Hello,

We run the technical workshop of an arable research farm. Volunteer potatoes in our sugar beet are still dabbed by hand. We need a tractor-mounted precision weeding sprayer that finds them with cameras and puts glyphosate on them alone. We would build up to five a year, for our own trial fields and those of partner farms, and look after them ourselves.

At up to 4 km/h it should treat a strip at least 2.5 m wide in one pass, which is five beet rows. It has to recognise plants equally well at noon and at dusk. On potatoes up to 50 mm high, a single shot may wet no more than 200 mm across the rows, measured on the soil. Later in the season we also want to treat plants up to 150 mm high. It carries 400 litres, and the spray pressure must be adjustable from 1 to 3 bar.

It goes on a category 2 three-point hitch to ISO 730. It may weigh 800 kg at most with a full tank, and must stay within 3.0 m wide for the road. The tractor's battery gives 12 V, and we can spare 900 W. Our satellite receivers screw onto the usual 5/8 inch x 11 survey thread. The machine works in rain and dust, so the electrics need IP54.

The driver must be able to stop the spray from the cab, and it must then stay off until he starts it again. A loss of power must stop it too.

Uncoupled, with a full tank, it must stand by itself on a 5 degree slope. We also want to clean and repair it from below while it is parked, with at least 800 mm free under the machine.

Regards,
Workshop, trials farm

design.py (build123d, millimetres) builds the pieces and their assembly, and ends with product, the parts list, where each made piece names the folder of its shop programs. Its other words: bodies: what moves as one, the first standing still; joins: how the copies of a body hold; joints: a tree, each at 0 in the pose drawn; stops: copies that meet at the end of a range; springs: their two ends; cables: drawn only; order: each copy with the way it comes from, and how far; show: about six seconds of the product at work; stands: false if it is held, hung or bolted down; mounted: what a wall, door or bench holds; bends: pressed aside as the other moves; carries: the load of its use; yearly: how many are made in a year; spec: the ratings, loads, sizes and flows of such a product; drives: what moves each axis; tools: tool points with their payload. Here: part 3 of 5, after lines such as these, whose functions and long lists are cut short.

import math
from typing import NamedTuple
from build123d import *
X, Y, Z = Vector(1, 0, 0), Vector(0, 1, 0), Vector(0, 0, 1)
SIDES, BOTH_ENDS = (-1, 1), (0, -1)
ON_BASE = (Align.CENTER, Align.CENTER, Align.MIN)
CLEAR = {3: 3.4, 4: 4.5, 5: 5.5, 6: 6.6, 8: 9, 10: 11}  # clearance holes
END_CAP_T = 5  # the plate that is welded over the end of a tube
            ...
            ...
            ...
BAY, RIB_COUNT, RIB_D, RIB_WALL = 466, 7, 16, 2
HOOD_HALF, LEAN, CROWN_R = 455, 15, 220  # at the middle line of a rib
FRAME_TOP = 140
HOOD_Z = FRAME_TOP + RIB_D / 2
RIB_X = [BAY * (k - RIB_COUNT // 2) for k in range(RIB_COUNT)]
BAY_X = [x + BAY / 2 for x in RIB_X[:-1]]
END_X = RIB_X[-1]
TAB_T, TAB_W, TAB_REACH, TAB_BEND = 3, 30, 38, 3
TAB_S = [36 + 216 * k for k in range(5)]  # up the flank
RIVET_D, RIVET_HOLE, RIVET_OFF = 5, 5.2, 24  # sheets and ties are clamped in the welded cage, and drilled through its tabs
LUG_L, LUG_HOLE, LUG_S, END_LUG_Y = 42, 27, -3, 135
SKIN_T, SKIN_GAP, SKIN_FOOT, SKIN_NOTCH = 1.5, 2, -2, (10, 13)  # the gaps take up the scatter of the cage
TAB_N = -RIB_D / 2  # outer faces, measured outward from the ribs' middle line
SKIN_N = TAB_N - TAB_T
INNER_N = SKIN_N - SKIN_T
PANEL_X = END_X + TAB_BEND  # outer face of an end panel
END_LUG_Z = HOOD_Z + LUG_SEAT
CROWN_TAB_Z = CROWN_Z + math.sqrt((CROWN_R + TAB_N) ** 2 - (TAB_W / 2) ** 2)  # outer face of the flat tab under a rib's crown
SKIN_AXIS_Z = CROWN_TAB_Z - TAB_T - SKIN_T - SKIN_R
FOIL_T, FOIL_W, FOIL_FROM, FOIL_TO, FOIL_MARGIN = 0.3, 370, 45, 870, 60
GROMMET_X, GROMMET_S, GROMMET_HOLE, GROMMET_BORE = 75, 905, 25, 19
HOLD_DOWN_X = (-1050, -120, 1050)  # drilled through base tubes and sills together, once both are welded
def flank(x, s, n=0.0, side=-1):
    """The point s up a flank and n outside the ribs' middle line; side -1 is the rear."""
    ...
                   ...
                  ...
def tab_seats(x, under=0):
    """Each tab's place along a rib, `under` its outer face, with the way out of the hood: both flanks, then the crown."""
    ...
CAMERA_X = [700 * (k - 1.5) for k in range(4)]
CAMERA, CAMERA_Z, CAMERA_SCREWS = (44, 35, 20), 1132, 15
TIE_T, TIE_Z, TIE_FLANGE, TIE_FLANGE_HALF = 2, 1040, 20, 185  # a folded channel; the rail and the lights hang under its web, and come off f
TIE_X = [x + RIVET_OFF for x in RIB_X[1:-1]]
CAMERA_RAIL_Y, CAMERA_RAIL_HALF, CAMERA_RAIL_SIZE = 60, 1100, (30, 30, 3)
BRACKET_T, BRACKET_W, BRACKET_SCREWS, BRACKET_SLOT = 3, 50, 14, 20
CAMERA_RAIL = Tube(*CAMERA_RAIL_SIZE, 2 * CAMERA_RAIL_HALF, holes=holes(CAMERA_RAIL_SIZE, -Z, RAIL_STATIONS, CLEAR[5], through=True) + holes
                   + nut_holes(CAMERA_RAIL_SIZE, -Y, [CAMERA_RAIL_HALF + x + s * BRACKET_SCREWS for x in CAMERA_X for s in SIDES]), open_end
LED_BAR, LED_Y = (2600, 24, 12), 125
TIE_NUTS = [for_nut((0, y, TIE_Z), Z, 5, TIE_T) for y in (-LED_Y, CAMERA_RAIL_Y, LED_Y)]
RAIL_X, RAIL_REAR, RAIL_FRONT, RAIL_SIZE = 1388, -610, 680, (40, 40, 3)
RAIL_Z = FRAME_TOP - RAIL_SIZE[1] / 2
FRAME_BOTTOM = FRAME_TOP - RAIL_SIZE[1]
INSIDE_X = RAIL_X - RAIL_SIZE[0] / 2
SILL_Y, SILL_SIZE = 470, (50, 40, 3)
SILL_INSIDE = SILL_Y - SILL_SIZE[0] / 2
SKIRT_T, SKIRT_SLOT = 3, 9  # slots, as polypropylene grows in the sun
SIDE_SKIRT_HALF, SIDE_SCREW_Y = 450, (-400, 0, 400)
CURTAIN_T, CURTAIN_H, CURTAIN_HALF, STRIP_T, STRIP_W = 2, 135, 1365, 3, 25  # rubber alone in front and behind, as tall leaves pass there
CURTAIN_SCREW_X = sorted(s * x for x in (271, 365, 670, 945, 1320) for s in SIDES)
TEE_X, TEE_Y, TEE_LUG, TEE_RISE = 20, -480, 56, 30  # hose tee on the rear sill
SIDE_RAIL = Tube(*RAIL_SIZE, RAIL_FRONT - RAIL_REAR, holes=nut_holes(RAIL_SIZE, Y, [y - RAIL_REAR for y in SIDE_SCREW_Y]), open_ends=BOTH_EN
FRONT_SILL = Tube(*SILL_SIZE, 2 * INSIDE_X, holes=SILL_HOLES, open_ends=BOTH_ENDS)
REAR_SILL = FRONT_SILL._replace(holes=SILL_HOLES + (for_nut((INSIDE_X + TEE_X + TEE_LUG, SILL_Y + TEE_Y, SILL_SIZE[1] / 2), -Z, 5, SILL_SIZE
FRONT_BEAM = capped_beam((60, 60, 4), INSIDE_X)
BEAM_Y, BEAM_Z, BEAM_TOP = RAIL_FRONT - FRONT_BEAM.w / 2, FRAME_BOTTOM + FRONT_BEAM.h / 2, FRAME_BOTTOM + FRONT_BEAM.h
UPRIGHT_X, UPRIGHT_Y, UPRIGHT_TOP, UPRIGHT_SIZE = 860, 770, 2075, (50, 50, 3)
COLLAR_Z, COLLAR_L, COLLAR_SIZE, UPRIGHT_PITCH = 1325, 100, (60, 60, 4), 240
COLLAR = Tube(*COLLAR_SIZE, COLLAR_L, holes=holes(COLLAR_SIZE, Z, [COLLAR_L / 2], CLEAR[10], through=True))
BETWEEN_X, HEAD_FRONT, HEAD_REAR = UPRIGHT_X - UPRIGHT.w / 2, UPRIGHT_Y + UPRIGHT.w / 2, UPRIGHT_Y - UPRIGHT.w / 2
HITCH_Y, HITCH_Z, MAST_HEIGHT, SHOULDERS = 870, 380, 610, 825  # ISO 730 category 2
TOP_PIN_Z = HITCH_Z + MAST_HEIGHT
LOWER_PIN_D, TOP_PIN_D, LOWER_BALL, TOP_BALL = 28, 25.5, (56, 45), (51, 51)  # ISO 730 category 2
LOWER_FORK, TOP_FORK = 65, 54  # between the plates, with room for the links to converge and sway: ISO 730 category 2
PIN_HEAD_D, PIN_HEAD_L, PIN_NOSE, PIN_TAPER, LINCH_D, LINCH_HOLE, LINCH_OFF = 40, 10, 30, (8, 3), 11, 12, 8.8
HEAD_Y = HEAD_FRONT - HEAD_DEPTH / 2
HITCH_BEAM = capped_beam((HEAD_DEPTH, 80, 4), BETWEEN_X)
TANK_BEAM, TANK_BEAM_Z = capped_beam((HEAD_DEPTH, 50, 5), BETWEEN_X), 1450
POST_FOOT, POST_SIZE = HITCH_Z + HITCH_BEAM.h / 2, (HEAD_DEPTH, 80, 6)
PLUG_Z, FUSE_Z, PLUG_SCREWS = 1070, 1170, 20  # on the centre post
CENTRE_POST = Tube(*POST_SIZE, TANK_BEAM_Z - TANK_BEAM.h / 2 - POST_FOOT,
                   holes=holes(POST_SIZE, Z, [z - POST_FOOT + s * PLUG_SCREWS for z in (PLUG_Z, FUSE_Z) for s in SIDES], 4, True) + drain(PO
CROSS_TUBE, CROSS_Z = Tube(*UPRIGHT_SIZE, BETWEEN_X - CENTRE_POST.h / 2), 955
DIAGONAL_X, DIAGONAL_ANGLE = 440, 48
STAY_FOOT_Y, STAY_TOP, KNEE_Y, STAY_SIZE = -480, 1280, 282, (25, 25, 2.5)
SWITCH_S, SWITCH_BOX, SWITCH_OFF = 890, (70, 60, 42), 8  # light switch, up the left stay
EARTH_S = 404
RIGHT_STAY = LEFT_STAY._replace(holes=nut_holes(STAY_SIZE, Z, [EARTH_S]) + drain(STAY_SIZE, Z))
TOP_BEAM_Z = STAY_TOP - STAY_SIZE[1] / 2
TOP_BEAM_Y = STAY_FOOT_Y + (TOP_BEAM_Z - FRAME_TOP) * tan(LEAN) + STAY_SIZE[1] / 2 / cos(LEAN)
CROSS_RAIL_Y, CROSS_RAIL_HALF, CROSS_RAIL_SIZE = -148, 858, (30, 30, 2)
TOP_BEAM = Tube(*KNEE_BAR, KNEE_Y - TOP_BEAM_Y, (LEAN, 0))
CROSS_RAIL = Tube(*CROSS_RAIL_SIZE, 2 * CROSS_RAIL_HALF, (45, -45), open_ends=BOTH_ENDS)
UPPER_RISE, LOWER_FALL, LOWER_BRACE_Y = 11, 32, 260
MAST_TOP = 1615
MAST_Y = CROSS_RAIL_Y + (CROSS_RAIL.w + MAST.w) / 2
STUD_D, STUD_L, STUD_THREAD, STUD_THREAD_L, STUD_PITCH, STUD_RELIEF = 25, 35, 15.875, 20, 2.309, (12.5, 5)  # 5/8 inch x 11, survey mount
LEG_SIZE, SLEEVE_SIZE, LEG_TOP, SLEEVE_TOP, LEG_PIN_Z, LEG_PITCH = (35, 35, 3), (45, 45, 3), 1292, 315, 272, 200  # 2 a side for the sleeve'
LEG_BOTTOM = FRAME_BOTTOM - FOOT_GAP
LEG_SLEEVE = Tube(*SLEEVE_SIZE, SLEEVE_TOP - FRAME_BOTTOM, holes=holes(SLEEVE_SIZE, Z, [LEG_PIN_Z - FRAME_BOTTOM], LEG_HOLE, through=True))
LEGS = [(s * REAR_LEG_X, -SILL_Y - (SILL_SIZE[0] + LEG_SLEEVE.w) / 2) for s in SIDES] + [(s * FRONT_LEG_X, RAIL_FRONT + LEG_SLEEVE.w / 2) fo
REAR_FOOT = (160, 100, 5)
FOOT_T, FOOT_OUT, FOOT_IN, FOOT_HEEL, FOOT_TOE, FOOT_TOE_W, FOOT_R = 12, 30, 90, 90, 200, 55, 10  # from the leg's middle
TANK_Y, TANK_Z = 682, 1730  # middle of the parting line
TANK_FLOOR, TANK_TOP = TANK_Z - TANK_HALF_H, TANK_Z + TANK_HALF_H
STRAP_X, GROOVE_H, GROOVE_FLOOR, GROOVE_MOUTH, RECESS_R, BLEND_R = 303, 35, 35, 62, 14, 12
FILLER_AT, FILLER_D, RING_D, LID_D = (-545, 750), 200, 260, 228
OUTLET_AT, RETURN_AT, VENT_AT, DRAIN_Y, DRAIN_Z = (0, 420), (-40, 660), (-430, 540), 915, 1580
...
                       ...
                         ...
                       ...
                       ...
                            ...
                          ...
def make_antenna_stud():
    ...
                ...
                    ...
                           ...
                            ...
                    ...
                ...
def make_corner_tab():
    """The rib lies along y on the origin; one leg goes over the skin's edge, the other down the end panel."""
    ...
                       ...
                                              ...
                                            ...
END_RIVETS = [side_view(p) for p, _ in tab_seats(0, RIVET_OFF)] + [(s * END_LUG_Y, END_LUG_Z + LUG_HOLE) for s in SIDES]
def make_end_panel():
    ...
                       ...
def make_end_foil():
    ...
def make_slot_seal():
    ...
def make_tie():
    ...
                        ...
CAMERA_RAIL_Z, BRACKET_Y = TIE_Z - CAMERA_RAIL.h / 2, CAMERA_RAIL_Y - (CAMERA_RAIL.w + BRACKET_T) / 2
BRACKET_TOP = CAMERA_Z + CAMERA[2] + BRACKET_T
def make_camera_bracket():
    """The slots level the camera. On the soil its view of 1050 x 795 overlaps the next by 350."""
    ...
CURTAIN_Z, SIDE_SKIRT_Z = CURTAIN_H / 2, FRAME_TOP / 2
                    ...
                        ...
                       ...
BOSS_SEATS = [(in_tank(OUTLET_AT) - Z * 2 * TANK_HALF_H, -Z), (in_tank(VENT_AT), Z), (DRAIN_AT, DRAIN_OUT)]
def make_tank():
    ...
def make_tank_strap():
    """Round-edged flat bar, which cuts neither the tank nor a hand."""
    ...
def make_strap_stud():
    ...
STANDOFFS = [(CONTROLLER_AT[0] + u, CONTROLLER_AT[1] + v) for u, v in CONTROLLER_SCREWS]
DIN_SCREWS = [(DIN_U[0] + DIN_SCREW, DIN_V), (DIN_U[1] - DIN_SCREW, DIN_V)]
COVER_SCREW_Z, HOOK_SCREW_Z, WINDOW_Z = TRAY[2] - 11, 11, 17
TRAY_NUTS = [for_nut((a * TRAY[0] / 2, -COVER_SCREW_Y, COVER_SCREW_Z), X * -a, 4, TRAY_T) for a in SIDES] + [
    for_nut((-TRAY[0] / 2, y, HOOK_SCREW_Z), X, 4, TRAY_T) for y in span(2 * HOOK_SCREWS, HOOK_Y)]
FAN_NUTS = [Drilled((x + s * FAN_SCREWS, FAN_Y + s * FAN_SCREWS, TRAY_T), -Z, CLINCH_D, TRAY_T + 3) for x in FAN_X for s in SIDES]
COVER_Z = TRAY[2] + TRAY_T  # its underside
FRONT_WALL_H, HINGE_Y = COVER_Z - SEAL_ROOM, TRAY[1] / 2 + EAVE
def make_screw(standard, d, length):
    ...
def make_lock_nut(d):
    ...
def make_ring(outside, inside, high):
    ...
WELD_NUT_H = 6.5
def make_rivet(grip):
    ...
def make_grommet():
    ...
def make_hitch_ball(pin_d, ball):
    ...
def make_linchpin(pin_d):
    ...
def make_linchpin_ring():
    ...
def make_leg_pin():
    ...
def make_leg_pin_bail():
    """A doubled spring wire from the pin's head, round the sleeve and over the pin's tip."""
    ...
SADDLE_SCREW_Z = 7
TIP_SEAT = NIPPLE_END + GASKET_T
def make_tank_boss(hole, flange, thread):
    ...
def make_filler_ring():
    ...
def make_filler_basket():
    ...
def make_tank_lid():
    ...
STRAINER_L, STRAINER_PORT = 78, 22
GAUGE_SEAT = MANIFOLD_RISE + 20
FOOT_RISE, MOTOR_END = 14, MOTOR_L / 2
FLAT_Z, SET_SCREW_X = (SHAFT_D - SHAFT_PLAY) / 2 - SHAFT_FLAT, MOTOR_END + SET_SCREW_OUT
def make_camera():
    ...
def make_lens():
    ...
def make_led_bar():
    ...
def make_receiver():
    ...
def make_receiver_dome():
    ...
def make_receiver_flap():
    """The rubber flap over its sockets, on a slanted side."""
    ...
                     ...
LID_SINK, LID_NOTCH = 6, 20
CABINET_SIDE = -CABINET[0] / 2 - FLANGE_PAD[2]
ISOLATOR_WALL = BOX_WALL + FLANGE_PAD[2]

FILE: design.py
def make_isolator():
    """Contact block inside the cabinet, with its collar through the wall, whose outer face is z = 0."""
    with BuildPart() as part:
        slab(ISOLATOR_BODY[0], ISOLATOR_BODY[0], 4, -ISOLATOR_WALL - ISOLATOR_BODY[1], -ISOLATOR_WALL)
        rod(ISOLATOR_HOLE - 0.2, (0, 0, -ISOLATOR_WALL), (0, 0, ISOLATOR_PLATE[1] - 2))
        bore(8.1, (0, 0, -25), (0, 0, ISOLATOR_PLATE[1]))
    return part.part


def make_isolator_plate():
    w, t = ISOLATOR_PLATE
    with BuildPart() as part:
        slab(w, w, 5, 0, t)
        bore(ISOLATOR_HOLE - 0.2, (0, 0, 0), (0, 0, t - 2))
        bore(8.1, (0, 0, 0), (0, 0, t))
    return part.part


def make_isolator_knob():
    t = ISOLATOR_PLATE[1]
    with BuildPart() as part:
        turned([(0, -25), (8, -25), (8, t), (KNOB_D, t), (KNOB_D, t + 10), (KNOB_D - 6, t + 13), (0, t + 13)])
        slab(13, KNOB_D + 2, 5, t + 2, t + 28)
    return part.part


LAMP_L = 30


def make_lamp():
    with BuildPart() as part:
        turned([(0, -LAMP_L), (LAMP_HOLE, -LAMP_L), (LAMP_HOLE, 0), (19, 0), (19, 3), (13, 4), (10, 8), (0, 9)])
    return part.part


def make_din_rail():
    wide, back, high, t = DIN
    with BuildPart() as part:
        with BuildSketch(Plane.YZ.offset(DIN_U[0])):
            half = [(back / 2, 0), (back / 2, high - t), (wide / 2, high - t), (wide / 2, high), (back / 2 - t, high), (back / 2 - t, t)]
            Polygon(*half, *[(-y, z) for y, z in half[::-1]], align=None)
        extrude(amount=DIN_U[1] - DIN_U[0])
        for u, _ in DIN_SCREWS:
            bore(CLEAR[4], (u, 0, 0), (u, 0, t))
    return part.part


def on_rail(wide):
    """The jaws with which a device hooks under the rail's flanges."""
    block(span(wide), span(DIN[0]), (-DIN[3], 0), Mode.SUBTRACT)
    block(span(wide), span(DIN[0] - 1.4), (-4, 0), Mode.SUBTRACT)


def make_end_stop():
    wide, long, high = END_STOP
    with BuildPart() as part:
        block(span(wide), span(long), (-4, high))
        on_rail(wide)
    return part.part


def make_rail_module(wide, ways):
    """A device on the rail, whose top is z = 0; one screw terminal a way on each side."""
    with BuildPart() as part:
        block(span(wide), span(MODULE_H), (-4, MODULE_D - 14))
        block(span(wide), span(45), (0, MODULE_D))
        on_rail(wide)
        with Locations((0, 0, MODULE_D - 14)), GridLocations(wide / ways, MODULE_H - 14, ways, 2):
            Cylinder(3, 8, mode=Mode.SUBTRACT)
    return part.part


def make_buffer_module():
    w, h, d = BUFFER_SIZE
    with BuildPart() as part:
        slab(w, h, 3, 0, d)
        slab(2 * BUFFER_SCREW_U + 14, 20, 3, 0, BUFFER_LUG)
        for s in SIDES:
            bore(CLEAR[4], (s * BUFFER_SCREW_U, 0, 0), (s * BUFFER_SCREW_U, 0, BUFFER_LUG))
    return part.part


def make_converter():
    w, h, d = CONVERTER
    with BuildPart() as part:
        slab(w, h, 12, 0, d)
        fillet(part.edges().group_by(Axis.Z)[-1], 6)
        block(span(44), (-h / 2, 16 - h / 2), (18, d), Mode.SUBTRACT)
        for s in SIDES:
            u, v = s * CONVERTER_SCREWS[0], s * CONVERTER_SCREWS[1]
            bore(CLEAR[5], (u, v, 0), (u, v, d))
            block((u - s * 7, u + s * 15), (v - s * 7, v + s * 15), (4, d), Mode.SUBTRACT)
    return part.part


def make_converter_plug():
    with BuildPart() as part:
        block(span(42), (-CONVERTER[1] / 2, 16 - CONVERTER[1] / 2), (18, CONVERTER[2] - 4))
    return part.part


def make_modem():
    w, d, h = MODEM
    with BuildPart() as part:
        block(span(w), span(d), (0, h))
        fillet(part.edges().filter_by(Axis.X), 4)
        for s in SIDES:
            rod(14, (s * MODEM_FEET, 0, -MODEM_LIFT), (s * MODEM_FEET, 0, 1))
            bore(5, (s * MODEM_FEET, 0, -MODEM_LIFT), (s * MODEM_FEET, 0, -6))
    return part.part


def make_cable_tie():
    wide, t = CABLE_TIE
    d, h = MODEM[1] + 2 * FILM_T, MODEM[2] + FILM_T
    with BuildPart() as part:
        with BuildSketch(Plane.YZ):
            with Locations((0, h / 2)):
                RectangleRounded(d + 2 * t, h + 2 * t, t + 0.1)
                Rectangle(d, h, mode=Mode.SUBTRACT)
        extrude(amount=wide / 2, both=True)
        block(span(wide + 2), span(9), (h, h + 7))
    return part.part


def make_laptop():
    with BuildPart() as part:
        slab(*LAPTOP[:2], 6, 0, LAPTOP[2] - 7)
        slab(LAPTOP[0] - 2, LAPTOP[1] - 2, 5, LAPTOP[2] - 7, LAPTOP[2] - 6)
        slab(*LAPTOP[:2], 6, LAPTOP[2] - 6, LAPTOP[2])
    return part.part


def make_fan():
    w, h = FAN
    with BuildPart() as part:
        slab(w, w, 4, -h, 0)
        bore(FAN_HOLE, (0, 0, 0), (0, 0, -h))
        rod(FAN_HOLE / 2, (0, 0, -h), (0, 0, -2))
        with Locations((0, 0, -h)), PolarLocations(0, 2, angular_range=180):
            Box(w - 2, 3, 3, align=ON_BASE)
        for x, y in four(FAN_SCREWS, FAN_SCREWS):
            bore(CLEAR[4], (x, y, 0), (x, y, -h))
    return part.part


FILTER_T = 4


def make_fan_filter(): return panel(FAN[0], FAN[0], FILTER_T, 4, four(FAN_SCREWS, FAN_SCREWS), CLEAR[4])


HINGE_AXIS = Vector(0, HINGE_D / 2, TRAY_T)  # from the eave's edge, on the cover's underside
HINGE_FOOT_D, HINGE_THREAD = 10, 12


def make_hinge_leaf():
    """The two outer knuckles with the pin, and a leaf that stands off the wall on two tapped feet."""
    with BuildPart() as part:
        block(span(HINGE_W), (0, HINGE_BOSS), (-HINGE_DROP - HINGE_FOOT_D / 2 - 1, 0))
        rod(HINGE_D, HINGE_AXIS - X * HINGE_W / 2, HINGE_AXIS + X * HINGE_W / 2)
        block(span(HINGE_W / 3), (-1, 2 * HINGE_D), (-HINGE_D / 2, HINGE_D), Mode.SUBTRACT)
        rod(3, HINGE_AXIS - X * HINGE_W / 2, HINGE_AXIS + X * HINGE_W / 2)
        for s in SIDES:
            foot = Vector(s * HINGE_SCREWS, -EAVE, -HINGE_DROP)
            rod(HINGE_FOOT_D, foot, foot + Y * EAVE)
            bore(4, foot, foot + Y * HINGE_THREAD)
    return part.part


def make_hinge_flap():
    """The middle knuckle, and a flap under the cover."""
    knuckle = HINGE_W / 3 - 0.4
    with BuildPart() as part:
        block(span(HINGE_W), (-HINGE_REACH - 4, -1), (-TRAY_T, 0))
        block(span(HINGE_W), (-HINGE_REACH - 4, 4 - HINGE_REACH), (-HINGE_BOSS, 0))
        block(span(knuckle), (-HINGE_REACH, HINGE_AXIS.Y), (-TRAY_T, 0))
        rod(HINGE_D - 0.2, HINGE_AXIS - X * knuckle / 2, HINGE_AXIS + X * knuckle / 2)
        bore(3.1, HINGE_AXIS - X * knuckle, HINGE_AXIS + X * knuckle)
        for s in SIDES:
            bore(4, (s * HINGE_SCREWS, -HINGE_REACH, 0), (s * HINGE_SCREWS, -HINGE_REACH, -HINGE_BOSS))
    return part.part


def make_cover_seal(): return panel(TRAY[0] - 4 * TRAY_T, *COVER_SEAL)


HUB_PORTS, USB_PLUG_L = [-11 - 14 * k for k in range(4)], 32


def make_usb_hub():
    w, d, h = HUB
    with BuildPart() as part:
        block((-w, 0), span(d), (0, h))
        fillet(part.edges().filter_by(Axis.X), 3)
        block((-3, 0), span(d - 6), (HUB_SCREWS[0] - 7, HUB_SCREWS[1] + 7))
        for z in HUB_SCREWS:
            bore(CLEAR[4], (0, 0, z), (-3, 0, z))
        for x in HUB_PORTS:
            block(span(4.5, x), span(12), (h - 9, h), Mode.SUBTRACT)  # USB type A
    return part.part


def make_usb_plug():
    with BuildPart() as part:
        slab(10, 16, 3, 0, USB_PLUG_L)
        block(span(4.53), span(12), (-9, 0))
    return part.part


def make_light_switch():
    """Its back lies on z = 0, and x runs up the stay."""
    long, wide, high = SWITCH_BOX
    with BuildPart() as part:
        slab(long, wide, 6, 0, high)
        rod(36, (0, 0, high), (0, 0, high + 4))
        block(span(34), span(8), (high, high + 12))
        for s in SIDES:
            bore(16, (s * long / 2, 0, high / 2), (s * (long / 2 - 9), 0, high / 2))
            bore(5, (s * 20, SWITCH_OFF, 0), (s * 20, SWITCH_OFF, 12))
    return part.part


CAB_SWITCH_FACE = CAB_MAGNET[1] + CAB_SWITCH[2]


def make_cab_switch_box():
    """Its magnet stands on z = 0; x runs from the spray switch past the start button to the stop."""
    long, wide, _ = CAB_SWITCH
    _, start, spray = CAB_BUTTONS
    with BuildPart() as part:
        slab(long, wide, 8, CAB_MAGNET[1], CAB_SWITCH_FACE)
        rod(18, (0, 0, CAB_SWITCH_FACE / 2), (-long / 2 - 20, 0, CAB_SWITCH_FACE / 2))
        for x in (start, spray):
            rod(28, (x, 0, CAB_SWITCH_FACE), (x, 0, CAB_SWITCH_FACE + 10))
        block(span(26, spray), span(7), (CAB_SWITCH_FACE, CAB_SWITCH_FACE + 24))
    return part.part


def make_cab_magnet():
    with BuildPart() as part:
        rod(CAB_MAGNET[0], (0, 0, 0), (0, 0, CAB_MAGNET[1]))
    return part.part


def make_stop_button():
    with BuildPart() as part:
        turned([(0, 0), (28, 0), (28, 12), (20, 12), (20, 20), (40, 20), (40, 27), (30, 32), (0, 33)])
    return part.part


POWER_BLOCK = (2 * PLUG_SCREWS + 16, 40, 20)


def make_power_block(recessed):
    """The battery plug, with its two mouths, or the holder of the main fuse."""
    with BuildPart() as part:
        slab(*POWER_BLOCK[:2], 4, 0, 4)
        block(span(26), span(POWER_BLOCK[1]), (0, POWER_BLOCK[2]))
        for s in SIDES:
            bore(CLEAR[4], (s * PLUG_SCREWS, 0, 0), (s * PLUG_SCREWS, 0, 4))
            if recessed:
                block(span(9, s * 6), (-POWER_BLOCK[1] / 2, 0), (6, 16), Mode.SUBTRACT)
    return part.part


# ---------------------------------------------------------------- where the copies stand
def lay(origin, x=X, z=Z): return Plane(origin, x_dir=x, z_dir=z).location
def seat(origin, z): return Plane(origin, z_dir=z).location
def spot(place, *p): return (place * Pos(*p)).position


ENDS, INNER_RIBS = (RIB_X[0], RIB_X[-1]), RIB_X[1:-1]
SKIN_GRIP, TIE_GRIP = TAB_T + SKIN_T, TAB_T + SKIN_T + TIE_T
SLOT_X = [BAY_X[k] + s * (CAMERA_X[2] - BAY_X[3]) for k, s in ((0, 1), (2, -1), (3, 1), (5, -1))]
TANK = Pos(0, TANK_Y, TANK_Z)
FILLER = Pos(*FILLER_AT, TANK_TOP)
BOSSES = [TANK * seat(p, out) for p, out in BOSS_SEATS]
TANK_COCK = lay((*OUTLET_AT, TANK_FLOOR - BOSS_T), -Y, -Z)
STRAINER = lay(spot(TANK_COCK, 0, 0, COCK_L), Y, -Z)
REGULATOR = Pos(*RETURN_AT, TANK_TOP + BOSS_T)
BOOM_COCK = lay(spot(REGULATOR, 0, -MANIFOLD_HALF, MANIFOLD_RISE), Z, -Y)
GAUGE = lay(spot(REGULATOR, 0, 0, GAUGE_SEAT), -X)
PUMP = Pos(PUMP_AT)
FILTER = lay(spot(PUMP, PORT_X, PUMP_PORT, 0), -Z, Y)
TEE = Pos(TEE_X, TEE_Y, FRAME_TOP)
LOWER_BALL_X = (SHOULDERS + LOWER_BALL[1]) / 2
HITCH_PINS = [(lay((s * (LOWER_BALL_X + over_plates(LOWER_FORK) / 2), HITCH_Y, HITCH_Z), Z, X * -s), LOWER_FORK) for s in SIDES] + [(lay((over_plates(TOP_FORK) / 2, HITCH_Y, TOP_PIN_Z), Z, -X), TOP_FORK)]
CLEVISES = [lay(spot(pin, 0, 0, z), Y, pin.z_axis.direction * s) for pin, fork in HITCH_PINS for z, s in ((0, 1), (over_plates(fork), -1))]
HITCH_BALLS = [pin * Pos(0, 0, over_plates(fork) / 2) for pin, fork in HITCH_PINS]
LINCHPINS = [pin * lay((0, 0, over_plates(fork) + LINCH_OFF), Z, X) for pin, fork in HITCH_PINS]
LEG_PINS = [lay((x + math.copysign(LEG_SLEEVE.w / 2, x), y, LEG_PIN_Z), -Y, X * math.copysign(1, x)) for x, y in LEGS]
STAY_UP, STAY_OUT = upward(-1), outward(-1)
STAYS = [lay((s * UPRIGHT_X, STAY_FOOT_Y, FRAME_TOP), STAY_UP, STAY_OUT) for s in SIDES]
LIGHT_SWITCH = lay(spot(STAYS[0], SWITCH_S, STAY_SIZE[0] / 2, SWITCH_OFF), STAY_UP, -X)
RECEIVER = Pos(0, MAST_Y, MAST_TOP + STUD_L) * Rot(0, 0, 230)
NOZZLES = [Pos(x, PIPE_Y, PIPE_Z) for x in NOZZLE_X]
VALVES = [n * Pos(0, 0, -VALVE_DROP) for n in NOZZLES]
INLET_Z = PIPE_Z + PIPE.w / 2 + 6
SUCTION_TAILS = [STRAINER * lay((19, 0, STRAINER_PORT), Z, X), PUMP * lay((PORT_X, -PUMP_PORT, 0), Z, -Y)]
FEED_TAILS = [FILTER * lay((0, 0, FILTER_L), Y), REGULATOR * lay((0, MANIFOLD_HALF / 2, MANIFOLD_RISE), Z, Y), BOOM_COCK * Pos(0, 0, COCK_L + 6), TEE * lay((0, 0, TEE_RISE + 12), -Y)]
TAILS = [TEE * lay((s * 18, 0, TEE_RISE), Z, X * s) for s in SIDES] + [lay((s * INLET_X, PIPE_Y, INLET_Z + INLET_COLLAR[1]), -Y) for s in SIDES]
PIPE_ENDS = [lay((s * PIPE_HALF, PIPE_Y, PIPE_Z), Y, X * s) for s in SIDES]
VALVE_BOXES = [Pos(s * VALVE_BOX_X, VALVE_BOX_Y, VALVE_BOX_Z) for s in SIDES]
LEAD_GLANDS = [b * lay((u, -VALVE_BOX[1] / 2, z), X, -Y) for b in VALVE_BOXES for u, z in VALVE_GLANDS]
BLANK_WAYS = [(box * len(VALVE_GLANDS) + way // 2, SIDES[way % 2]) for box in (0, 1) for way in range(len(VALVE_PLUGS)) if (box, way) not in VALVE_WAYS]  # gland and hole
DRIVERS = [b * Pos(0, DRIVER_Y, DRIVER_RISE) for b in VALVE_BOXES]
CAB = lay((0, CABINET_BACK, CABINET_Z), X, -Y)
PLATE_TOP = CABINET_BOSS + PLATE[2]
MODULES = [CAB * Pos(u, DIN_V, PLATE_TOP + DIN[2]) for u, _ in RAIL_MODULES]
CONTROL = CAB * Pos(*CONTROLLER_AT, CABINET_BOSS + STANDOFF_L)
ISOLATOR = CAB * lay((CABINET_SIDE, *ISOLATOR_AT), Z, -X)
SMALL = lay((SMALL_BOX_X, SIDE_FACE, SMALL_BOX_Z), X, -Y)
BUFFER = SMALL * Pos(0, BUFFER_V, BOX_WALL + BUFFER_RISE)
BLUE = lay((CONVERTER_X, SIDE_FACE, SIDE_PLATE_AT[1]), X, -Y)
TRAY_AT = Pos(TRAY_X, TRAY_Y, STAND_TOP)
LAPTOP_AT = TRAY_AT * Pos(LAPTOP_X, 0, TRAY_T + LAPTOP_FOOT[1])
HINGES = [TRAY_AT * Pos(x, HINGE_Y, COVER_Z) for x in HINGE_X]
FANS = [TRAY_AT * Pos(x, FAN_Y, 0) for x in FAN_X]
CAB_BOX = lay((-UPRIGHT_X, HEAD_FRONT, CAB_SWITCH_Z), Z, Y)
HOOK_AT = TRAY_AT * Pos(-TRAY[0] / 2, HOOK_Y, HOOK_SCREW_Z)
HUB_AT = Pos(-STAND_X - STAND_SIZE[0] / 2, STAND_Y, HUB_Z)
MODEM_AT = Pos(MODEM_X, SIDE_BAR_Y, SIDE_BAR_Z + SIDE_BAR.h / 2 + MODEM_LIFT)
PLUG, MAIN_FUSE = (lay((CENTRE_POST.h / 2, HEAD_Y, z), Z, X) for z in (PLUG_Z, FUSE_Z))
SILL_FACES = [lay((0, s * SILL_INSIDE, 0), X * s, Y * -s) for s in SIDES]  # x along the sill, y up, z into the hood


def lid_on(box, size): return box * lay((0, 0, size[2] + LID_DEPTH), X, -Z)
def lid_screws(box, size): return [box * Pos(u, v, size[2] + LID_DEPTH - LID_SINK) for u, v in lid_posts(size)]
def under_cabinet(hole): return [CAB * lay((u, -CABINET[1] / 2, out), X, -Y) for u, out, d in CABINET_HOLES if d == hole]
def caps(beam, y, z): return [lay((s * beam.length / 2, y, z), Y, X * s) for s in SIDES]


AT = {
    "Side rail": [lay((s * RAIL_X, RAIL_REAR, RAIL_Z), Y, Z * -s) for s in SIDES],
    "Rear sill": [lay((-INSIDE_X, -SILL_Y, RAIL_Z))],
    "Front sill": [lay((INSIDE_X, SILL_Y, RAIL_Z), -X)],
    "Front beam": [lay((-FRONT_BEAM.length / 2, BEAM_Y, BEAM_Z))], "Front beam cap": caps(FRONT_BEAM, BEAM_Y, BEAM_Z),
    "Stub": [lay((s * UPRIGHT_X, RAIL_FRONT, BEAM_Z), Y) for s in SIDES],
    "Upright": [lay((s * UPRIGHT_X, UPRIGHT_Y, BEAM_TOP), Z, X) for s in SIDES],
    "Collar": [lay((s * UPRIGHT_X, UPRIGHT_Y, COLLAR_Z - COLLAR_L / 2), Z, X) for s in SIDES],
    "Collar bolt": [seat((s * (UPRIGHT_X + COLLAR.w / 2), UPRIGHT_Y, COLLAR_Z), X * s) for s in SIDES],
    "Collar nut": [seat((s * (UPRIGHT_X - COLLAR.w / 2), UPRIGHT_Y, COLLAR_Z), X * -s) for s in SIDES],
    "Hitch beam": [lay((-HITCH_BEAM.length / 2, HEAD_Y, HITCH_Z))], "Hitch beam cap": caps(HITCH_BEAM, HEAD_Y, HITCH_Z),
    "Centre post": [lay((0, HEAD_Y, POST_FOOT), Z, X)],
    "Cross tube": [lay((s * CENTRE_POST.h / 2, UPRIGHT_Y, CROSS_Z), X * s) for s in SIDES],
    "Diagonal": [lay((s * DIAGONAL_X, UPRIGHT_Y, POST_FOOT), (-s * cos(DIAGONAL_ANGLE), 0, sin(DIAGONAL_ANGLE)), (s * sin(DIAGONAL_ANGLE), 0, cos(DIAGONAL_ANGLE))) for s in SIDES],
    "Lower clevis": CLEVISES[:4], "Top clevis": CLEVISES[4:],
    "Lower hitch pin": [pin for pin, _ in HITCH_PINS[:2]],
    "Top hitch pin": [HITCH_PINS[2][0]],
    "Lower hitch ball": HITCH_BALLS[:2], "Top hitch ball": HITCH_BALLS[2:],
    "Hitch spacer": [ball * lay((0, 0, s * LOWER_BALL[1] / 2), Z * s, X) for ball in HITCH_BALLS[:2] for s in SIDES],
    "Lower linchpin": LINCHPINS[:2],
    "Top linchpin": LINCHPINS[2:],
    "Linchpin ring": [pin * Pos(0, 0, over_plates(fork) + LINCH_OFF + 9.7) for pin, fork in HITCH_PINS],
    "Tank beam": [lay((-TANK_BEAM.length / 2, HEAD_Y, TANK_BEAM_Z))], "Tank beam cap": caps(TANK_BEAM, HEAD_Y, TANK_BEAM_Z),
    "Cradle arm": [lay((s * ARM_X, TANK_Y - ARM.length / 2, TANK_FLOOR - ARM.h / 2), Y) for s in SIDES],
    "Tank rest": [lay((s * REST_X, UPRIGHT_Y - TANK_REST.length / 2, TANK_FLOOR - ARM.h / 2), Y) for s in SIDES],
    "Stop bar": [lay((s * BAR_HALF, TANK_Y + s * BAR_Y, TANK_FLOOR + STOP_BAR.h / 2), X * -s) for s in SIDES],
    "Pump shelf": [Pos(SHELF_X, UPRIGHT_Y, SHELF_TOP - SHELF[2])],
    "Left stay": STAYS[:1],
    "Right stay": STAYS[1:],
    "Top beam": [lay((s * UPRIGHT_X, TOP_BEAM_Y, TOP_BEAM_Z), Y) for s in SIDES],
    "Upper brace": [lay((s * UPRIGHT_X, KNEE_Y, TOP_BEAM_Z), (0, cos(UPPER_RISE), sin(UPPER_RISE)), (0, -sin(UPPER_RISE), cos(UPPER_RISE))) for s in SIDES],
    "Lower brace": [lay((s * UPRIGHT_X, LOWER_BRACE_Y, STAY_TOP - TOP_BEAM.h), (0, cos(LOWER_FALL), -sin(LOWER_FALL)), (0, sin(LOWER_FALL), cos(LOWER_FALL))) for s in SIDES],
    "Knee gusset": [lay((s * UPRIGHT_X, TOP_BEAM_Y - TOP_BEAM.h / 2 * tan(LEAN), STAY_TOP - TOP_BEAM.h), Y, -X) for s in SIDES],
    "Leg gusset": [lay((s * (INSIDE_X + 7), RAIL_FRONT, FRAME_TOP), -Y, -X) for s in SIDES],
    "Cross rail": [lay((-CROSS_RAIL_HALF, CROSS_RAIL_Y, STAY_TOP + CROSS_RAIL.h / 2))],
    "Mast": [lay((0, MAST_Y, STAY_TOP), Z, X)],
    "Mast cap": [Pos(0, MAST_Y, MAST_TOP - END_CAP_T)],
    "Antenna stud": [Pos(0, MAST_Y, MAST_TOP)],
    "Receiver": [RECEIVER], "Receiver dome": [RECEIVER], "Receiver flap": [RECEIVER],
    "Leg sleeve": [lay((x, y, FRAME_BOTTOM), Z, X) for x, y in LEGS],
    "Leg": [lay((x, y, LEG_BOTTOM), Z, X) for x, y in LEGS],
    "Rear foot": [Pos(x, y, LEG_BOTTOM - REAR_FOOT[2]) for x, y in LEGS[:2]],
    "Front foot": [lay((x, y, LEG_BOTTOM - FOOT_T * (s < 0)), X * -s, Z * -s) for (x, y), s in zip(LEGS[2:], SIDES)],
    "Leg pin": LEG_PINS, "Leg pin bail": LEG_PINS,
    "Rib": [Pos(x, 0, 0) for x in INNER_RIBS],
    "End rib": [Pos(x, 0, 0) for x in ENDS],
    "Long base tube": [lay((s * END_X, s * HOOD_HALF, HOOD_Z), X * -s, Y * -s) for s in SIDES],
    "Short base tube": [lay((s * END_X, -HOOD_HALF, HOOD_Z), Y, X * -s) for s in SIDES],
    "Rib tab": [lay(p, X, out) for x in INNER_RIBS for p, out in tab_seats(x, TAB_T)],
    "Corner tab": [lay(p, X * e, out) for e in SIDES for p, out in tab_seats(e * END_X)],
    "Lug": [lay(flank(x, LUG_S + LUG_L / 2, SKIN_N, side), X * -side, outward(side)) for side in SIDES for x in BAY_X]
    + [lay((e * PANEL_X, s * END_LUG_Y, END_LUG_Z + LUG_L / 2), Y * e, X * e) for e in SIDES for s in SIDES],
    "Plain skin": [Pos(BAY_X[k], 0, 0) for k in (1, 4)],
    "Slotted skin": [lay((BAY_X[k], 0, 0), X * s) for k, s in ((0, 1), (2, -1), (5, -1))],

    "Cable skin": [Pos(BAY_X[3], 0, 0)],
    "End panel": [lay((e * (PANEL_X - SKIN_T), 0, 0), Y * e, X * e) for e in SIDES],
    "End foil": [lay((e * (PANEL_X - SKIN_T - FOIL_T), 0, 0), Y * e, X * e) for e in SIDES],
    "Flank foil": [lay(flank(x, (FOIL_FROM + FOIL_TO) / 2, INNER_N - FOIL_T, side), X, outward(side)) for side in SIDES for x in BAY_X],
    "Slot seal": [Pos(x, 0, SKIN_AXIS_Z) for x in SLOT_X],
    "Grommet": [seat(flank(GROMMET_X, GROMMET_S, SKIN_N), outward(-1))],
    "Flank rivet": [seat(flank(x, s, TAB_N, side), outward(side)) for side in SIDES for x, s in
                    [(x + e * (BAY / 2 - RIVET_OFF), s) for x in BAY_X for e in SIDES for s in TAB_S if not (s == TAB_S[-1] and x + e * (BAY / 2 - RIVET_OFF) in TIE_X)] + [(x, LUG_S + LUG_HOLE) for x in BAY_X]]
    + [Pos(x + e * (BAY / 2 - RIVET_OFF), 0, CROWN_TAB_Z) for x in BAY_X for e in SIDES],
    "End rivet": [seat((e * (PANEL_X + TAB_T), y, z), X * e) for e in SIDES for y, z in END_RIVETS],
    "Tie rivet": [seat(flank(x, TAB_S[-1], TAB_N, side), outward(side)) for side in SIDES for x in TIE_X],
    "Hood screw": [Pos(-s * x, s * HOOD_HALF, HOOD_Z + RIB_D / 2) for s in SIDES for x in HOLD_DOWN_X],
    "Tie": [Pos(x, 0, 0) for x in TIE_X],
    "Camera rail": [lay((-CAMERA_RAIL_HALF, CAMERA_RAIL_Y, CAMERA_RAIL_Z))],
    "Camera rail screw": [seat((x, CAMERA_RAIL_Y, TIE_Z - CAMERA_RAIL.wall), -Z) for x in TIE_X],
    "Camera bracket": [Pos(x, 0, 0) for x in CAMERA_X],
    "Bracket screw": [seat((x + s * BRACKET_SCREWS, BRACKET_Y - BRACKET_T / 2, CAMERA_RAIL_Z), -Y) for x in CAMERA_X for s in SIDES],
    "Camera": [Pos(x, 0, CAMERA_Z) for x in CAMERA_X],
    "Lens": [Pos(x, 0, CAMERA_Z) for x in CAMERA_X],
    "Camera screw": [Pos(x + s * CAMERA_SCREWS, 0, BRACKET_TOP) for x in CAMERA_X for s in SIDES],
    "LED bar": [Pos(0, s * LED_Y, TIE_Z) for s in SIDES],
    "LED screw": [seat((x, s * LED_Y, TIE_Z - LED_BAR[2]), -Z) for s in SIDES for x in TIE_X],
    "Curtain": [face * Pos(0, CURTAIN_Z, 0) for face in SILL_FACES],
    "Clamp strip": [face * Pos(-CURTAIN_HALF, RAIL_Z, CURTAIN_T + STRIP_T / 2) for face in SILL_FACES],
    "Curtain screw": [face * Pos(x, RAIL_Z, CURTAIN_T + STRIP_T) for face in SILL_FACES for x in CURTAIN_SCREW_X],
    "Side skirt": [lay((e * (RAIL_X + SIDE_RAIL.w / 2), 0, SIDE_SKIRT_Z), Y * e, X * e) for e in SIDES],
    "Skirt screw": [seat((e * (RAIL_X + SIDE_RAIL.w / 2 + SKIRT_T), y, RAIL_Z), X * e) for e in SIDES for y in SIDE_SCREW_Y],
    "Tank": [TANK],
    "Tank strap": [Pos(s * STRAP_X, TANK_Y, 0) for s in SIDES],
    "Strap stud": [Pos(x, TANK_Y + y, STRAP_END + STRAP_STUD_LAP) for x, y in four(STRAP_X, STRAP_STUD_Y)],
    "Strap washer": [seat((x, TANK_Y + y, TANK_FLOOR), -Z) for x, y in four(STRAP_X, STRAP_STUD_Y)],
    "Strap nut": [seat((x, TANK_Y + y, TANK_FLOOR - STRAP_WASHER[2]), -Z) for x, y in four(STRAP_X, STRAP_STUD_Y)],
    "Tank boss": BOSSES, "Return boss": [Pos(*RETURN_AT, TANK_TOP)],
    "Filler ring": [FILLER], "Filler basket": [FILLER], "Tank lid": [FILLER], "Lid breather": [FILLER],
    "Drain neck": [BOSSES[-1] * Pos(0, 0, BOSS_T)], "Drain cap": [BOSSES[-1] * Pos(0, 0, BOSS_T)],
    "Vent": [Pos(*VENT_AT, TANK_TOP + BOSS_T)],
    "Cock body": [TANK_COCK, BOOM_COCK], "Cock plug": [TANK_COCK, BOOM_COCK],
    "Suction strainer": [STRAINER], "Regulator": [REGULATOR], "Gauge": [GAUGE], "Gauge dial": [GAUGE],
    "Return pipe": [REGULATOR * lay((0, 0, 0), -Z, X)], "Return plug": [REGULATOR * lay((0, 0, -RETURN_L), Z, X)],
    "Hose tail": [BOOM_COCK * Pos(0, 0, COCK_L)],
    "Pump motor": [PUMP], "Pump rotor": [PUMP], "Wobble plate": [PUMP], "Pump head": [PUMP], "Pressure filter": [FILTER],
    "Wobble set screw": [PUMP * Pos(SET_SCREW_X, 0, FLAT_Z + SET_SCREW[1])],
    "Pump screw": [PUMP * Pos(x, y, FOOT_RISE - PUMP_RISE) for x, y in four(*PUMP_FEET)],
    "Pump head screw": [PUMP * seat((MOTOR_END + HEAD_L, y, z), X) for y, z in four(HEAD_SCREWS, HEAD_SCREWS)],
    "Hose tee": [TEE], "Tee screw": [TEE * Pos(TEE_LUG, 0, 4)],
    "Suction hose end": [tail * Pos(0, 0, 2) for tail in SUCTION_TAILS], "Suction hose clip": [tail * Pos(0, 0, CLIP_AT) for tail in SUCTION_TAILS],
    "Feed hose end": [tail * Pos(0, 0, 2) for tail in FEED_TAILS], "Feed hose clip": [tail * Pos(0, 0, CLIP_AT) for tail in FEED_TAILS],
    "Hose end": [tail * Pos(0, 0, 2) for tail in TAILS], "Hose clip": [tail * Pos(0, 0, CLIP_AT) for tail in TAILS],
    "Boom post": [lay((s * BOOM_POST_X, BOOM_POST_Y, FRAME_TOP), Z, X) for s in SIDES],
    "Boom stop": [seat((s * BOOM_POST_X, BOOM_POST_Y + BOOM_POST.w / 2, BOOM_STOP_Z), Y) for s in SIDES],
    "Boom stop nut": [lay((s * BOOM_POST_X, BOOM_POST_Y - BOOM_POST.w / 2, BOOM_STOP_Z), X, -Y) for s in SIDES],
    "Boom sleeve": [lay((s * BOOM_POST_X, BOOM_Y, BOOM_SLEEVE_Z), Z, X) for s in SIDES],
    "Weld nut": [seat((s * BOOM_POST_X, BOOM_Y - BOOM_SLEEVE.w / 2, z), -Y) for s in SIDES for z in CLAMP_SCREW_Z],
    "Jam nut": [seat((s * BOOM_POST_X, BOOM_Y - BOOM_SLEEVE.w / 2 - WELD_NUT_H, z), -Y) for s in SIDES for z in CLAMP_SCREW_Z],
    "Boom clamp screw": [seat((s * BOOM_POST_X, BOOM_POST_Y - BOOM_POST.w / 2 - CLAMP_SCREW_L, z), -Y) for s in SIDES for z in CLAMP_SCREW_Z],
    "Boom rail": [lay((-BOOM_RAIL.length / 2, BOOM_Y, PIPE_Z))],
    "Box bearer": [lay((b * VALVE_BOX_X + s * BOX_SCREWS[0], VALVE_BOX_Y - BEARER_HALF, VALVE_BOX_Z - BEARER.h / 2), Y) for b in SIDES for s in SIDES],
    "Spray pipe": [lay((-PIPE_HALF, PIPE_Y, PIPE_Z))],
    "Pipe socket": PIPE_ENDS, "Pipe plug": [end * Pos(0, 0, SOCKET_L) for end in PIPE_ENDS],
    "Pipe inlet": [Pos(s * INLET_X, PIPE_Y, INLET_Z) for s in SIDES],
    "Clamp half": [lay((x - s * CLAMP_T / 2, PIPE_Y, PIPE_Z), Y, X * s) for s in SIDES for x in CLAMP_X],
    "Clamp washer": [seat((x, CLAMP_BOLT_Y, PIPE_Z + s * CLAMP_H), Z * s) for s in SIDES for x in CLAMP_X],
    "Clamp bolt": [Pos(x, CLAMP_BOLT_Y, PIPE_Z + CLAMP_H + CLAMP_WASHER[2]) for x in CLAMP_X],
    "Clamp nut": [seat((x, CLAMP_BOLT_Y, PIPE_Z - CLAMP_H - CLAMP_WASHER[2]), -Z) for x in CLAMP_X],
    "Nozzle body": NOZZLES, "Saddle seal": NOZZLES, "Saddle strap": NOZZLES, "Spray tip": NOZZLES, "Nozzle cap": NOZZLES,
    "Saddle screw": [n * Pos(0, -SADDLE_EAR, SADDLE_SCREW_Z) for n in NOZZLES],
    "Tip gasket": [n * Pos(0, 0, -TIP_SEAT) for n in NOZZLES],
    "Valve coil": VALVES, "Valve plunger": VALVES,
    "Valve spring": [v * lay((SEAT_X + PLUNGER_L, 0, 0), Y, X) for v in VALVES],
    "Left valve box": VALVE_BOXES[:1], "Right valve box": VALVE_BOXES[1:],
    "Valve box lid": [lid_on(b, VALVE_BOX) for b in VALVE_BOXES],
    "Valve lid screw": [p for b in VALVE_BOXES for p in lid_screws(b, VALVE_BOX)],
    "Valve box washer": [b * Pos(u, v, BOX_WALL) for b in VALVE_BOXES for u, v in four(*BOX_SCREWS)],
    "Valve box screw": [b * Pos(u, v, BOX_WALL + SEALING_WASHER[2]) for b in VALVE_BOXES for u, v in four(*BOX_SCREWS)],
    "Valve gland": LEAD_GLANDS, "Gland insert": LEAD_GLANDS, "Blanking pin": [LEAD_GLANDS[gland] * Pos(s * INSERT_HOLE_X, 0, 0) for gland, s in BLANK_WAYS],
    "Box conduit gland": [b * seat((-s * VALVE_BOX[0] / 2, *CONDUIT_AT), X * -s) for b, s in zip(VALVE_BOXES, SIDES)],
    "Valve driver board": DRIVERS,
    "Driver screw": [b * Pos(u, v, BOARD_T) for b in DRIVERS for u, v in DRIVER_SCREWS],
    "Left stand post": [lay((-STAND_X, STAND_Y, FRAME_TOP), Z, X)],
    "Right stand post": [lay((STAND_X, STAND_Y, FRAME_TOP), Z, X)],
    "Stand post cap": [Pos(s * STAND_X, STAND_Y, STAND_TOP - END_CAP_T) for s in SIDES],
    "Lower stand rail": [lay((-STAND_HALF, STAND_Y, CABINET_Z - CABINET_SCREWS[1]))],
    "Upper stand rail": [lay((-STAND_HALF, STAND_Y, CABINET_Z + CABINET_SCREWS[1]))],
    "Side bar": [lay((STAND_HALF, SIDE_BAR_Y, SIDE_BAR_Z))],
    "Side link": [lay((STAND_X, STAND_Y + STAND_SIZE[0] / 2, SIDE_BAR_Z), Y)],
    "Side plate": [lay((SIDE_PLATE_AT[0], SIDE_FACE + SIDE_PLATE[2], SIDE_PLATE_AT[1]), X, -Y)],
    "Earth screw": [STAYS[1] * Pos(EARTH_S, 0, STAY_SIZE[1] / 2)],
    "Cabinet": [CAB], "Cabinet lid": [lid_on(CAB, CABINET)],
    "Lid screw": lid_screws(CAB, CABINET) + lid_screws(SMALL, SMALL_BOX),
    "Cabinet screw": [CAB * Pos(u, v, PLATE_TOP) for u, v in four(*CABINET_SCREWS)],
    "Cabinet washer": [CAB * Pos(u, v, CABINET_BOSS - SEALING_WASHER[2]) for u, v in four(*CABINET_SCREWS)] + [SMALL * Pos(u, v, BOX_WALL) for u, v in SMALL_SCREWS],
    "Clinch nut": [CAB * seat((u, v, CABINET_BOSS), -Z) for u, v in DIN_SCREWS],
    "End stop": [CAB * Pos(u + s * (wide + END_STOP[0]) / 2, DIN_V, PLATE_TOP + DIN[2]) for s, (u, wide) in zip(SIDES, (FUSE_BLOCK, SUPPRESSOR))],
    "Mounting plate": [CAB * Pos(0, 0, CABINET_BOSS)],
    "Standoff": [CAB * Pos(u, v, CABINET_BOSS) for u, v in STANDOFFS],
    "Controller board": [CONTROL],
    "Controller screw": [CONTROL * Pos(u, v, BOARD_T) for u, v in CONTROLLER_SCREWS],
    "DIN rail": [CAB * Pos(0, DIN_V, PLATE_TOP)],
    "Rail screw": [CAB * Pos(u, v, PLATE_TOP + DIN[3]) for u, v in DIN_SCREWS],
    "Fuse block": MODULES[:1], "Pump relay": MODULES[1:2], "Minus block": MODULES[2:3], "Contactor": MODULES[3:4], "Surge suppressor": MODULES[4:],
    "Cabinet gland": under_cabinet(16) + [SMALL * lay((u, -SMALL_BOX[1] / 2, GLAND_W), X, -Y) for u in SMALL_GLANDS],
    "Cabinet conduit gland": under_cabinet(25), "USB bulkhead": under_cabinet(BULKHEAD_HOLE),
    "Isolator": [ISOLATOR], "Isolator plate": [ISOLATOR], "Isolator knob": [ISOLATOR],
    "Lamp": [CAB * seat((CABINET_SIDE, v, LAMP_W), -X) for v in LAMP_V],
    "Small box": [SMALL], "Small box lid": [lid_on(SMALL, SMALL_BOX)],
    "Box breather": [SMALL * lay((BREATHER_U, -SMALL_BOX[1] / 2, GLAND_W), X, -Y)],
    "Side plate screw": [SMALL * Pos(u, v, BOX_WALL + SEALING_WASHER[2]) for u, v in SMALL_SCREWS] + [BLUE * Pos(s * CONVERTER_SCREWS[0], s * CONVERTER_SCREWS[1], 4) for s in SIDES],
    "Buffer module": [BUFFER], "Buffer screw": [BUFFER * Pos(s * BUFFER_SCREW_U, 0, BUFFER_LUG) for s in SIDES],
    "Converter": [BLUE], "Converter plug": [BLUE],
    "Laptop tray": [TRAY_AT], "Tray cover": [TRAY_AT], "Laptop": [LAPTOP_AT],
    "Tray screw": [Pos(s * TRAY_SCREW_X, STAND_Y, STAND_TOP + TRAY_T) for s in SIDES],
    "Cover screw": [TRAY_AT * seat(Vector(h.at) - h.along * (TRAY_T + COVER_PLAY), -h.along) for h in TRAY_NUTS[:2]],
    "Cover seal": [TRAY_AT * Pos(0, (TRAY[1] - COVER_SEAL[0]) / 2 + SEAL_LAP, COVER_Z - COVER_SEAL[1])],
    "Hinge leaf": HINGES, "Hinge flap": HINGES,
    "Leaf screw": [hinge * seat((s * HINGE_SCREWS, -EAVE - TRAY_T, -HINGE_DROP), -Y) for hinge in HINGES for s in SIDES],
    "Flap screw": [hinge * Pos(s * HINGE_SCREWS, -HINGE_REACH, TRAY_T) for hinge in HINGES for s in SIDES],
    "Fan nut": [TRAY_AT * Pos(hole.at) for hole in FAN_NUTS], "Fan": FANS, "Fan filter": [fan * Pos(0, 0, -FAN[1] - FILTER_T) for fan in FANS],
    "Fan screw": [fan * seat((s * FAN_SCREWS, s * FAN_SCREWS, -FAN[1] - FILTER_T), -Z) for fan in FANS for s in SIDES],
    "Window grommet": [TRAY_AT * lay((s * TRAY[0] / 2, 0, WINDOW_Z), Y, X * s) for s in SIDES],
    "Laptop foot": [LAPTOP_AT * Pos(x, y, 0) for x, y in four(*LAPTOP_FEET)],
    "Foam corner": [LAPTOP_AT * lay((a * LAPTOP[0] / 2, b * LAPTOP[1] / 2, FOAM_T * (a != b) - LAPTOP_FOOT[1]), X * a, Z * a * b) for a, b in four(1, 1)],
    "Foam pad": [TRAY_AT * Pos(LAPTOP_X, 0, COVER_Z - FOAM_PAD[2])],
    "Cable hook": [HOOK_AT], "Hook screw": [HOOK_AT * seat((-HOOK[3], y, 0), -X) for y in span(2 * HOOK_SCREWS)] + [HUB_AT * seat((-3, 0, z), -X) for z in HUB_SCREWS],
    "USB hub": [HUB_AT], "USB plug": [HUB_AT * Pos(x, 0, HUB[2]) for x in HUB_PORTS],
    "Modem": [MODEM_AT], "Rain film": [MODEM_AT * Pos(sum(FILM_X) / 2 - MODEM_X, 0, 0)],
    "Cable tie": [MODEM_AT * Pos(x, 0, 0) for x in CABLE_TIE_X],
    "Modem screw": [MODEM_AT * seat((s * MODEM_FEET, 0, -MODEM_LIFT - SIDE_BAR.h), -Z) for s in SIDES],
    "Light switch": [LIGHT_SWITCH],
    "Switch gland": [LIGHT_SWITCH * seat((s * SWITCH_BOX[0] / 2, 0, SWITCH_BOX[2] / 2), X * s) for s in SIDES],
    "Switch screw": [LIGHT_SWITCH * seat((s * 20, SWITCH_OFF, -STAY_SIZE[0]), -Z) for s in SIDES],
    "Cab switch box": [CAB_BOX], "Cab magnet": [CAB_BOX], "Stop button": [CAB_BOX * Pos(CAB_BUTTONS[0], 0, CAB_SWITCH_FACE)],
    "Lead hook": [Pos(-UPRIGHT_X, HEAD_FRONT, LEAD_HOOK_Z)],
    "Battery plug": [PLUG], "Main fuse": [MAIN_FUSE],
    "Plug screw": [b * Pos(s * PLUG_SCREWS, 0, 4) for b in (PLUG, MAIN_FUSE) for s in SIDES],
}
NUTTED = {  # thread, wall, and the pieces with the holes that take it
    "Frame rivet nut": (5, 3, {"Side rail": SIDE_RAIL.holes, "Rear sill": REAR_SILL.holes, "Front sill": FRONT_SILL.holes, "Side plate": SIDE_PLATE_NUTS}),
    "Stand rivet nut": (5, 2, {"Lower stand rail": LOWER_RAIL.holes, "Upper stand rail": UPPER_RAIL.holes}),
    "Earth rivet nut": (5, 2.5, {"Right stay": RIGHT_STAY.holes}), "Hub rivet nut": (4, 2, {"Left stand post": LEFT_STAND_POST.holes}),
    "Rail rivet nut": (5, 3, {"Camera rail": CAMERA_RAIL.holes}), "Bearer rivet nut": (5, 2, {"Box bearer": BEARER.holes}), "Tray rivet nut": (4, 2, {"Laptop tray": TRAY_NUTS}),
    "Tie rivet nut": (5, TIE_T, {"Tie": TIE_NUTS}),
}
NUT_SEATS = {nut: [(f"{host}-{k}", place * seat(hole.at, -hole.along)) for host, drilled in hosts.items() for k, place in enumerate(AT[host], 1) for hole in drilled if hole.countersink]
             for nut, (_, _, hosts) in NUTTED.items()}
AT.update({nut: [place for _, place in seats] for nut, seats in NUT_SEATS.items()})

# Screws with a lock nut or jam nut go in dry, and so do those of lids, cover and fans. Medium anaerobic threadlocker is for joints that are all metal: it cracks PC and ASA.
# The driver, buffer, switch and modem screws, which run in those plastics, and all others that pass through a plastic or a board, take low-strength cyanoacrylate locker for plastics.
SCREWS = {
    "Collar bolt": ("ISO4017", 10, 80), "Hood screw": ("ISO4762", 5, 30), "Camera rail screw": ("ISO4762", 5, 20),
    "Bracket screw": ("ISO7380", 5, 16), "Camera screw": ("ISO7045", 3, 8), "LED screw": ("ISO7380", 5, 25), "Curtain screw": ("ISO7380", 5, 25),
    "Skirt screw": ("ISO7380", 5, 16), "Pump screw": ("ISO4762", 5, 20), "Pump head screw": ("ISO4762", 5, 80), "Tee screw": ("ISO7380", 5, 16),
    "Boom stop": ("ISO4762", 5, 30), "Boom clamp screw": ("ISO4017", 8, CLAMP_SCREW_L), "Clamp bolt": ("ISO4017", 6, 55),
    "Saddle screw": ("ISO7045", 4, 16), "Valve lid screw": ("ISO7045", 4, 35), "Valve box screw": ("ISO7380", 5, 16), "Driver screw": ("ISO7045", 3, 8),
    "Earth screw": ("ISO7380", 5, 16), "Lid screw": ("ISO7045", 4, 35), "Cabinet screw": ("ISO7380", 5, 25), "Controller screw": ("ISO7045", 3, 8),
    "Rail screw": ("ISO7380", 4, 6), "Side plate screw": ("ISO7380", 5, 16), "Buffer screw": ("ISO7380", 4, 10), "Tray screw": ("ISO7380", 5, 16),
    "Cover screw": ("ISO7380", 4, 16), "Hook screw": ("ISO7380", 4, 16), "Modem screw": ("ISO4762", 5, 30), "Switch screw": ("ISO4762", 5, 35), "Plug screw": ("ISO7380", 4, 10),
    "Leaf screw": ("ISO7380", 4, 10), "Flap screw": ("ISO7380", 4, 10), "Fan screw": ("ISO7045", 4, 35),
}


def copies(name, piece):
    return [place * piece for place in AT[name]]


if __name__ == "__main__":
    assembly = Compound(children=[
        *copies("Side rail", make_side_rail()),  # Side rail
        *copies("Rear sill", make_rear_sill()),  # Rear sill
        *copies("Front sill", make_front_sill()),  # Front sill
        *copies("Front beam", make_front_beam()),  # Front beam
        *copies("Front beam cap", make_front_beam_cap()),  # Front beam cap
        *copies("Stub", make_stub()),  # Stub
        *copies("Upright", make_upright()),  # Upright
        *copies("Collar", make_collar()),  # Collar
        *copies("Collar bolt", make_screw(*SCREWS["Collar bolt"])),  # Collar bolt
        *copies("Collar nut", make_lock_nut(10)),  # Collar nut
        *copies("Hitch beam", make_hitch_beam()),  # Hitch beam
        *copies("Hitch beam cap", make_hitch_beam_cap()),  # Hitch beam cap
        *copies("Centre post", make_centre_post()),  # Centre post
        *copies("Cross tube", make_cross_tube()),  # Cross tube
        *copies("Diagonal", make_diagonal()),  # Diagonal
        *copies("Lower clevis", make_lower_clevis()),  # Lower clevis
        *copies("Top clevis", make_top_clevis()),  # Top clevis
        *copies("Lower hitch pin", make_lower_hitch_pin()),  # Lower hitch pin
        *copies("Top hitch pin", make_top_hitch_pin()),  # Top hitch pin
        *copies("Lower hitch ball", make_hitch_ball(LOWER_PIN_D, LOWER_BALL)),  # Lower hitch ball
        *copies("Top hitch ball", make_hitch_ball(TOP_PIN_D, TOP_BALL)),  # Top hitch ball
        *copies("Hitch spacer", make_hitch_spacer()),  # Hitch spacer
        *copies("Lower linchpin", make_linchpin(LOWER_PIN_D)),  # Lower linchpin
        *copies("Top linchpin", make_linchpin(TOP_PIN_D)),  # Top linchpin
        *copies("Linchpin ring", make_linchpin_ring()),  # Linchpin ring
        *copies("Tank beam", make_tank_beam()),  # Tank beam
        *copies("Tank beam cap", make_tank_beam_cap()),  # Tank beam cap
        *copies("Cradle arm", make_cradle_arm()),  # Cradle arm
        *copies("Tank rest", make_tank_rest()),  # Tank rest
        *copies("Stop bar", make_stop_bar()),  # Stop bar
        *copies("Pump shelf", make_pump_shelf()),  # Pump shelf
        *copies("Left stay", make_left_stay()),  # Left stay
        *copies("Right stay", make_right_stay()),  # Right stay
        *copies("Top beam", make_top_beam()),  # Top beam
        *copies("Upper brace", make_upper_brace()),  # Upper brace
        *copies("Lower brace", make_lower_brace()),  # Lower brace
        *copies("Knee gusset", make_knee_gusset()),  # Knee gusset
        *copies("Leg gusset", make_leg_gusset()),  # Leg gusset
        *copies("Cross rail", make_cross_rail()),  # Cross rail
        *copies("Mast", make_mast()),  # Mast
        *copies("Mast cap", make_mast_cap()),  # Mast cap
        *copies("Antenna stud", make_antenna_stud()),  # Antenna stud
        *copies("Receiver", make_receiver()),  # Receiver
        *copies("Receiver dome", make_receiver_dome()),  # Receiver dome
        *copies("Receiver flap", make_receiver_flap()),  # Receiver flap
        *copies("Leg sleeve", make_leg_sleeve()),  # Leg sleeve
        *copies("Leg", make_leg()),  # Leg
        *copies("Rear foot", make_rear_foot()),  # Rear foot
        *copies("Front foot", make_front_foot()),  # Front foot
        *copies("Leg pin", make_leg_pin()),  # Leg pin
        *copies("Leg pin bail", make_leg_pin_bail()),  # Leg pin bail
        *copies("Rib", make_rib()),  # Rib
        *copies("End rib", make_end_rib()),  # End rib
        *copies("Long base tube", make_long_base_tube()),  # Long base tube
        *copies("Short base tube", make_short_base_tube()),  # Short base tube
        *copies("Rib tab", make_rib_tab()),  # Rib tab
        *copies("Corner tab", make_corner_tab()),  # Corner tab
        *copies("Lug", make_lug()),  # Lug
        *copies("Plain skin", make_plain_skin()),  # Plain skin
        *copies("Slotted skin", make_slotted_skin()),  # Slotted skin
        *copies("Cable skin", make_cable_skin()),  # Cable skin
        *copies("End panel", make_end_panel()),  # End panel
        *copies("End foil", make_end_foil()),  # End foil
        *copies("Flank foil", make_flank_foil()),  # Flank foil
        *copies("Slot seal", make_slot_seal()),  # Slot seal
        *copies("Grommet", make_grommet()),  # Grommet
        *copies("Flank rivet", make_rivet(SKIN_GRIP)),  # Flank rivet
        *copies("End rivet", make_rivet(SKIN_GRIP)),  # End rivet
        *copies("Tie rivet", make_rivet(TIE_GRIP)),  # Tie rivet
        *copies("Hood screw", make_screw(*SCREWS["Hood screw"])),  # Hood screw
        *copies("Tie", make_tie()),  # Tie
        *copies("Camera rail", make_camera_rail()),  # Camera rail
        *copies("Camera rail screw", make_screw(*SCREWS["Camera rail screw"])),  # Camera rail screw
        *copies("Camera bracket", make_camera_bracket()),  # Camera bracket
        *copies("Bracket screw", make_screw(*SCREWS["Bracket screw"])),  # Bracket screw
        *copies("Camera", make_camera()),  # Camera
        *copies("Lens", make_lens()),  # Lens
        *copies("Camera screw", make_screw(*SCREWS["Camera screw"])),  # Camera screw
        *copies("LED bar", make_led_bar()),  # LED bar
        *copies("LED screw", make_screw(*SCREWS["LED screw"])),  # LED screw
        *copies("Curtain", make_curtain()),  # Curtain
        *copies("Clamp strip", make_clamp_strip()),  # Clamp strip
        *copies("Curtain screw", make_screw(*SCREWS["Curtain screw"])),  # Curtain screw
        *copies("Side skirt", make_side_skirt()),  # Side skirt
        *copies("Skirt screw", make_screw(*SCREWS["Skirt screw"])),  # Skirt screw
        *copies("Tank", make_tank()),  # Tank
        *copies("Tank strap", make_tank_strap()),  # Tank strap
        *copies("Strap stud", make_strap_stud()),  # Strap stud
        *copies("Strap washer", make_ring(*STRAP_WASHER)),  # Strap washer
        *copies("Strap nut", make_lock_nut(8)),  # Strap nut
        *copies("Tank boss", make_tank_boss(BOSS_HOLE, BOSS_D, G_HALF)),  # Tank boss
        *copies("Return boss", make_tank_boss(RETURN_BOSS_HOLE, RETURN_BOSS_D, G_THREE_QUARTER)),  # Return boss
        *copies("Filler ring", make_filler_ring()),  # Filler ring
        *copies("Filler basket", make_filler_basket()),  # Filler basket
        *copies("Tank lid", make_tank_lid()),  # Tank lid
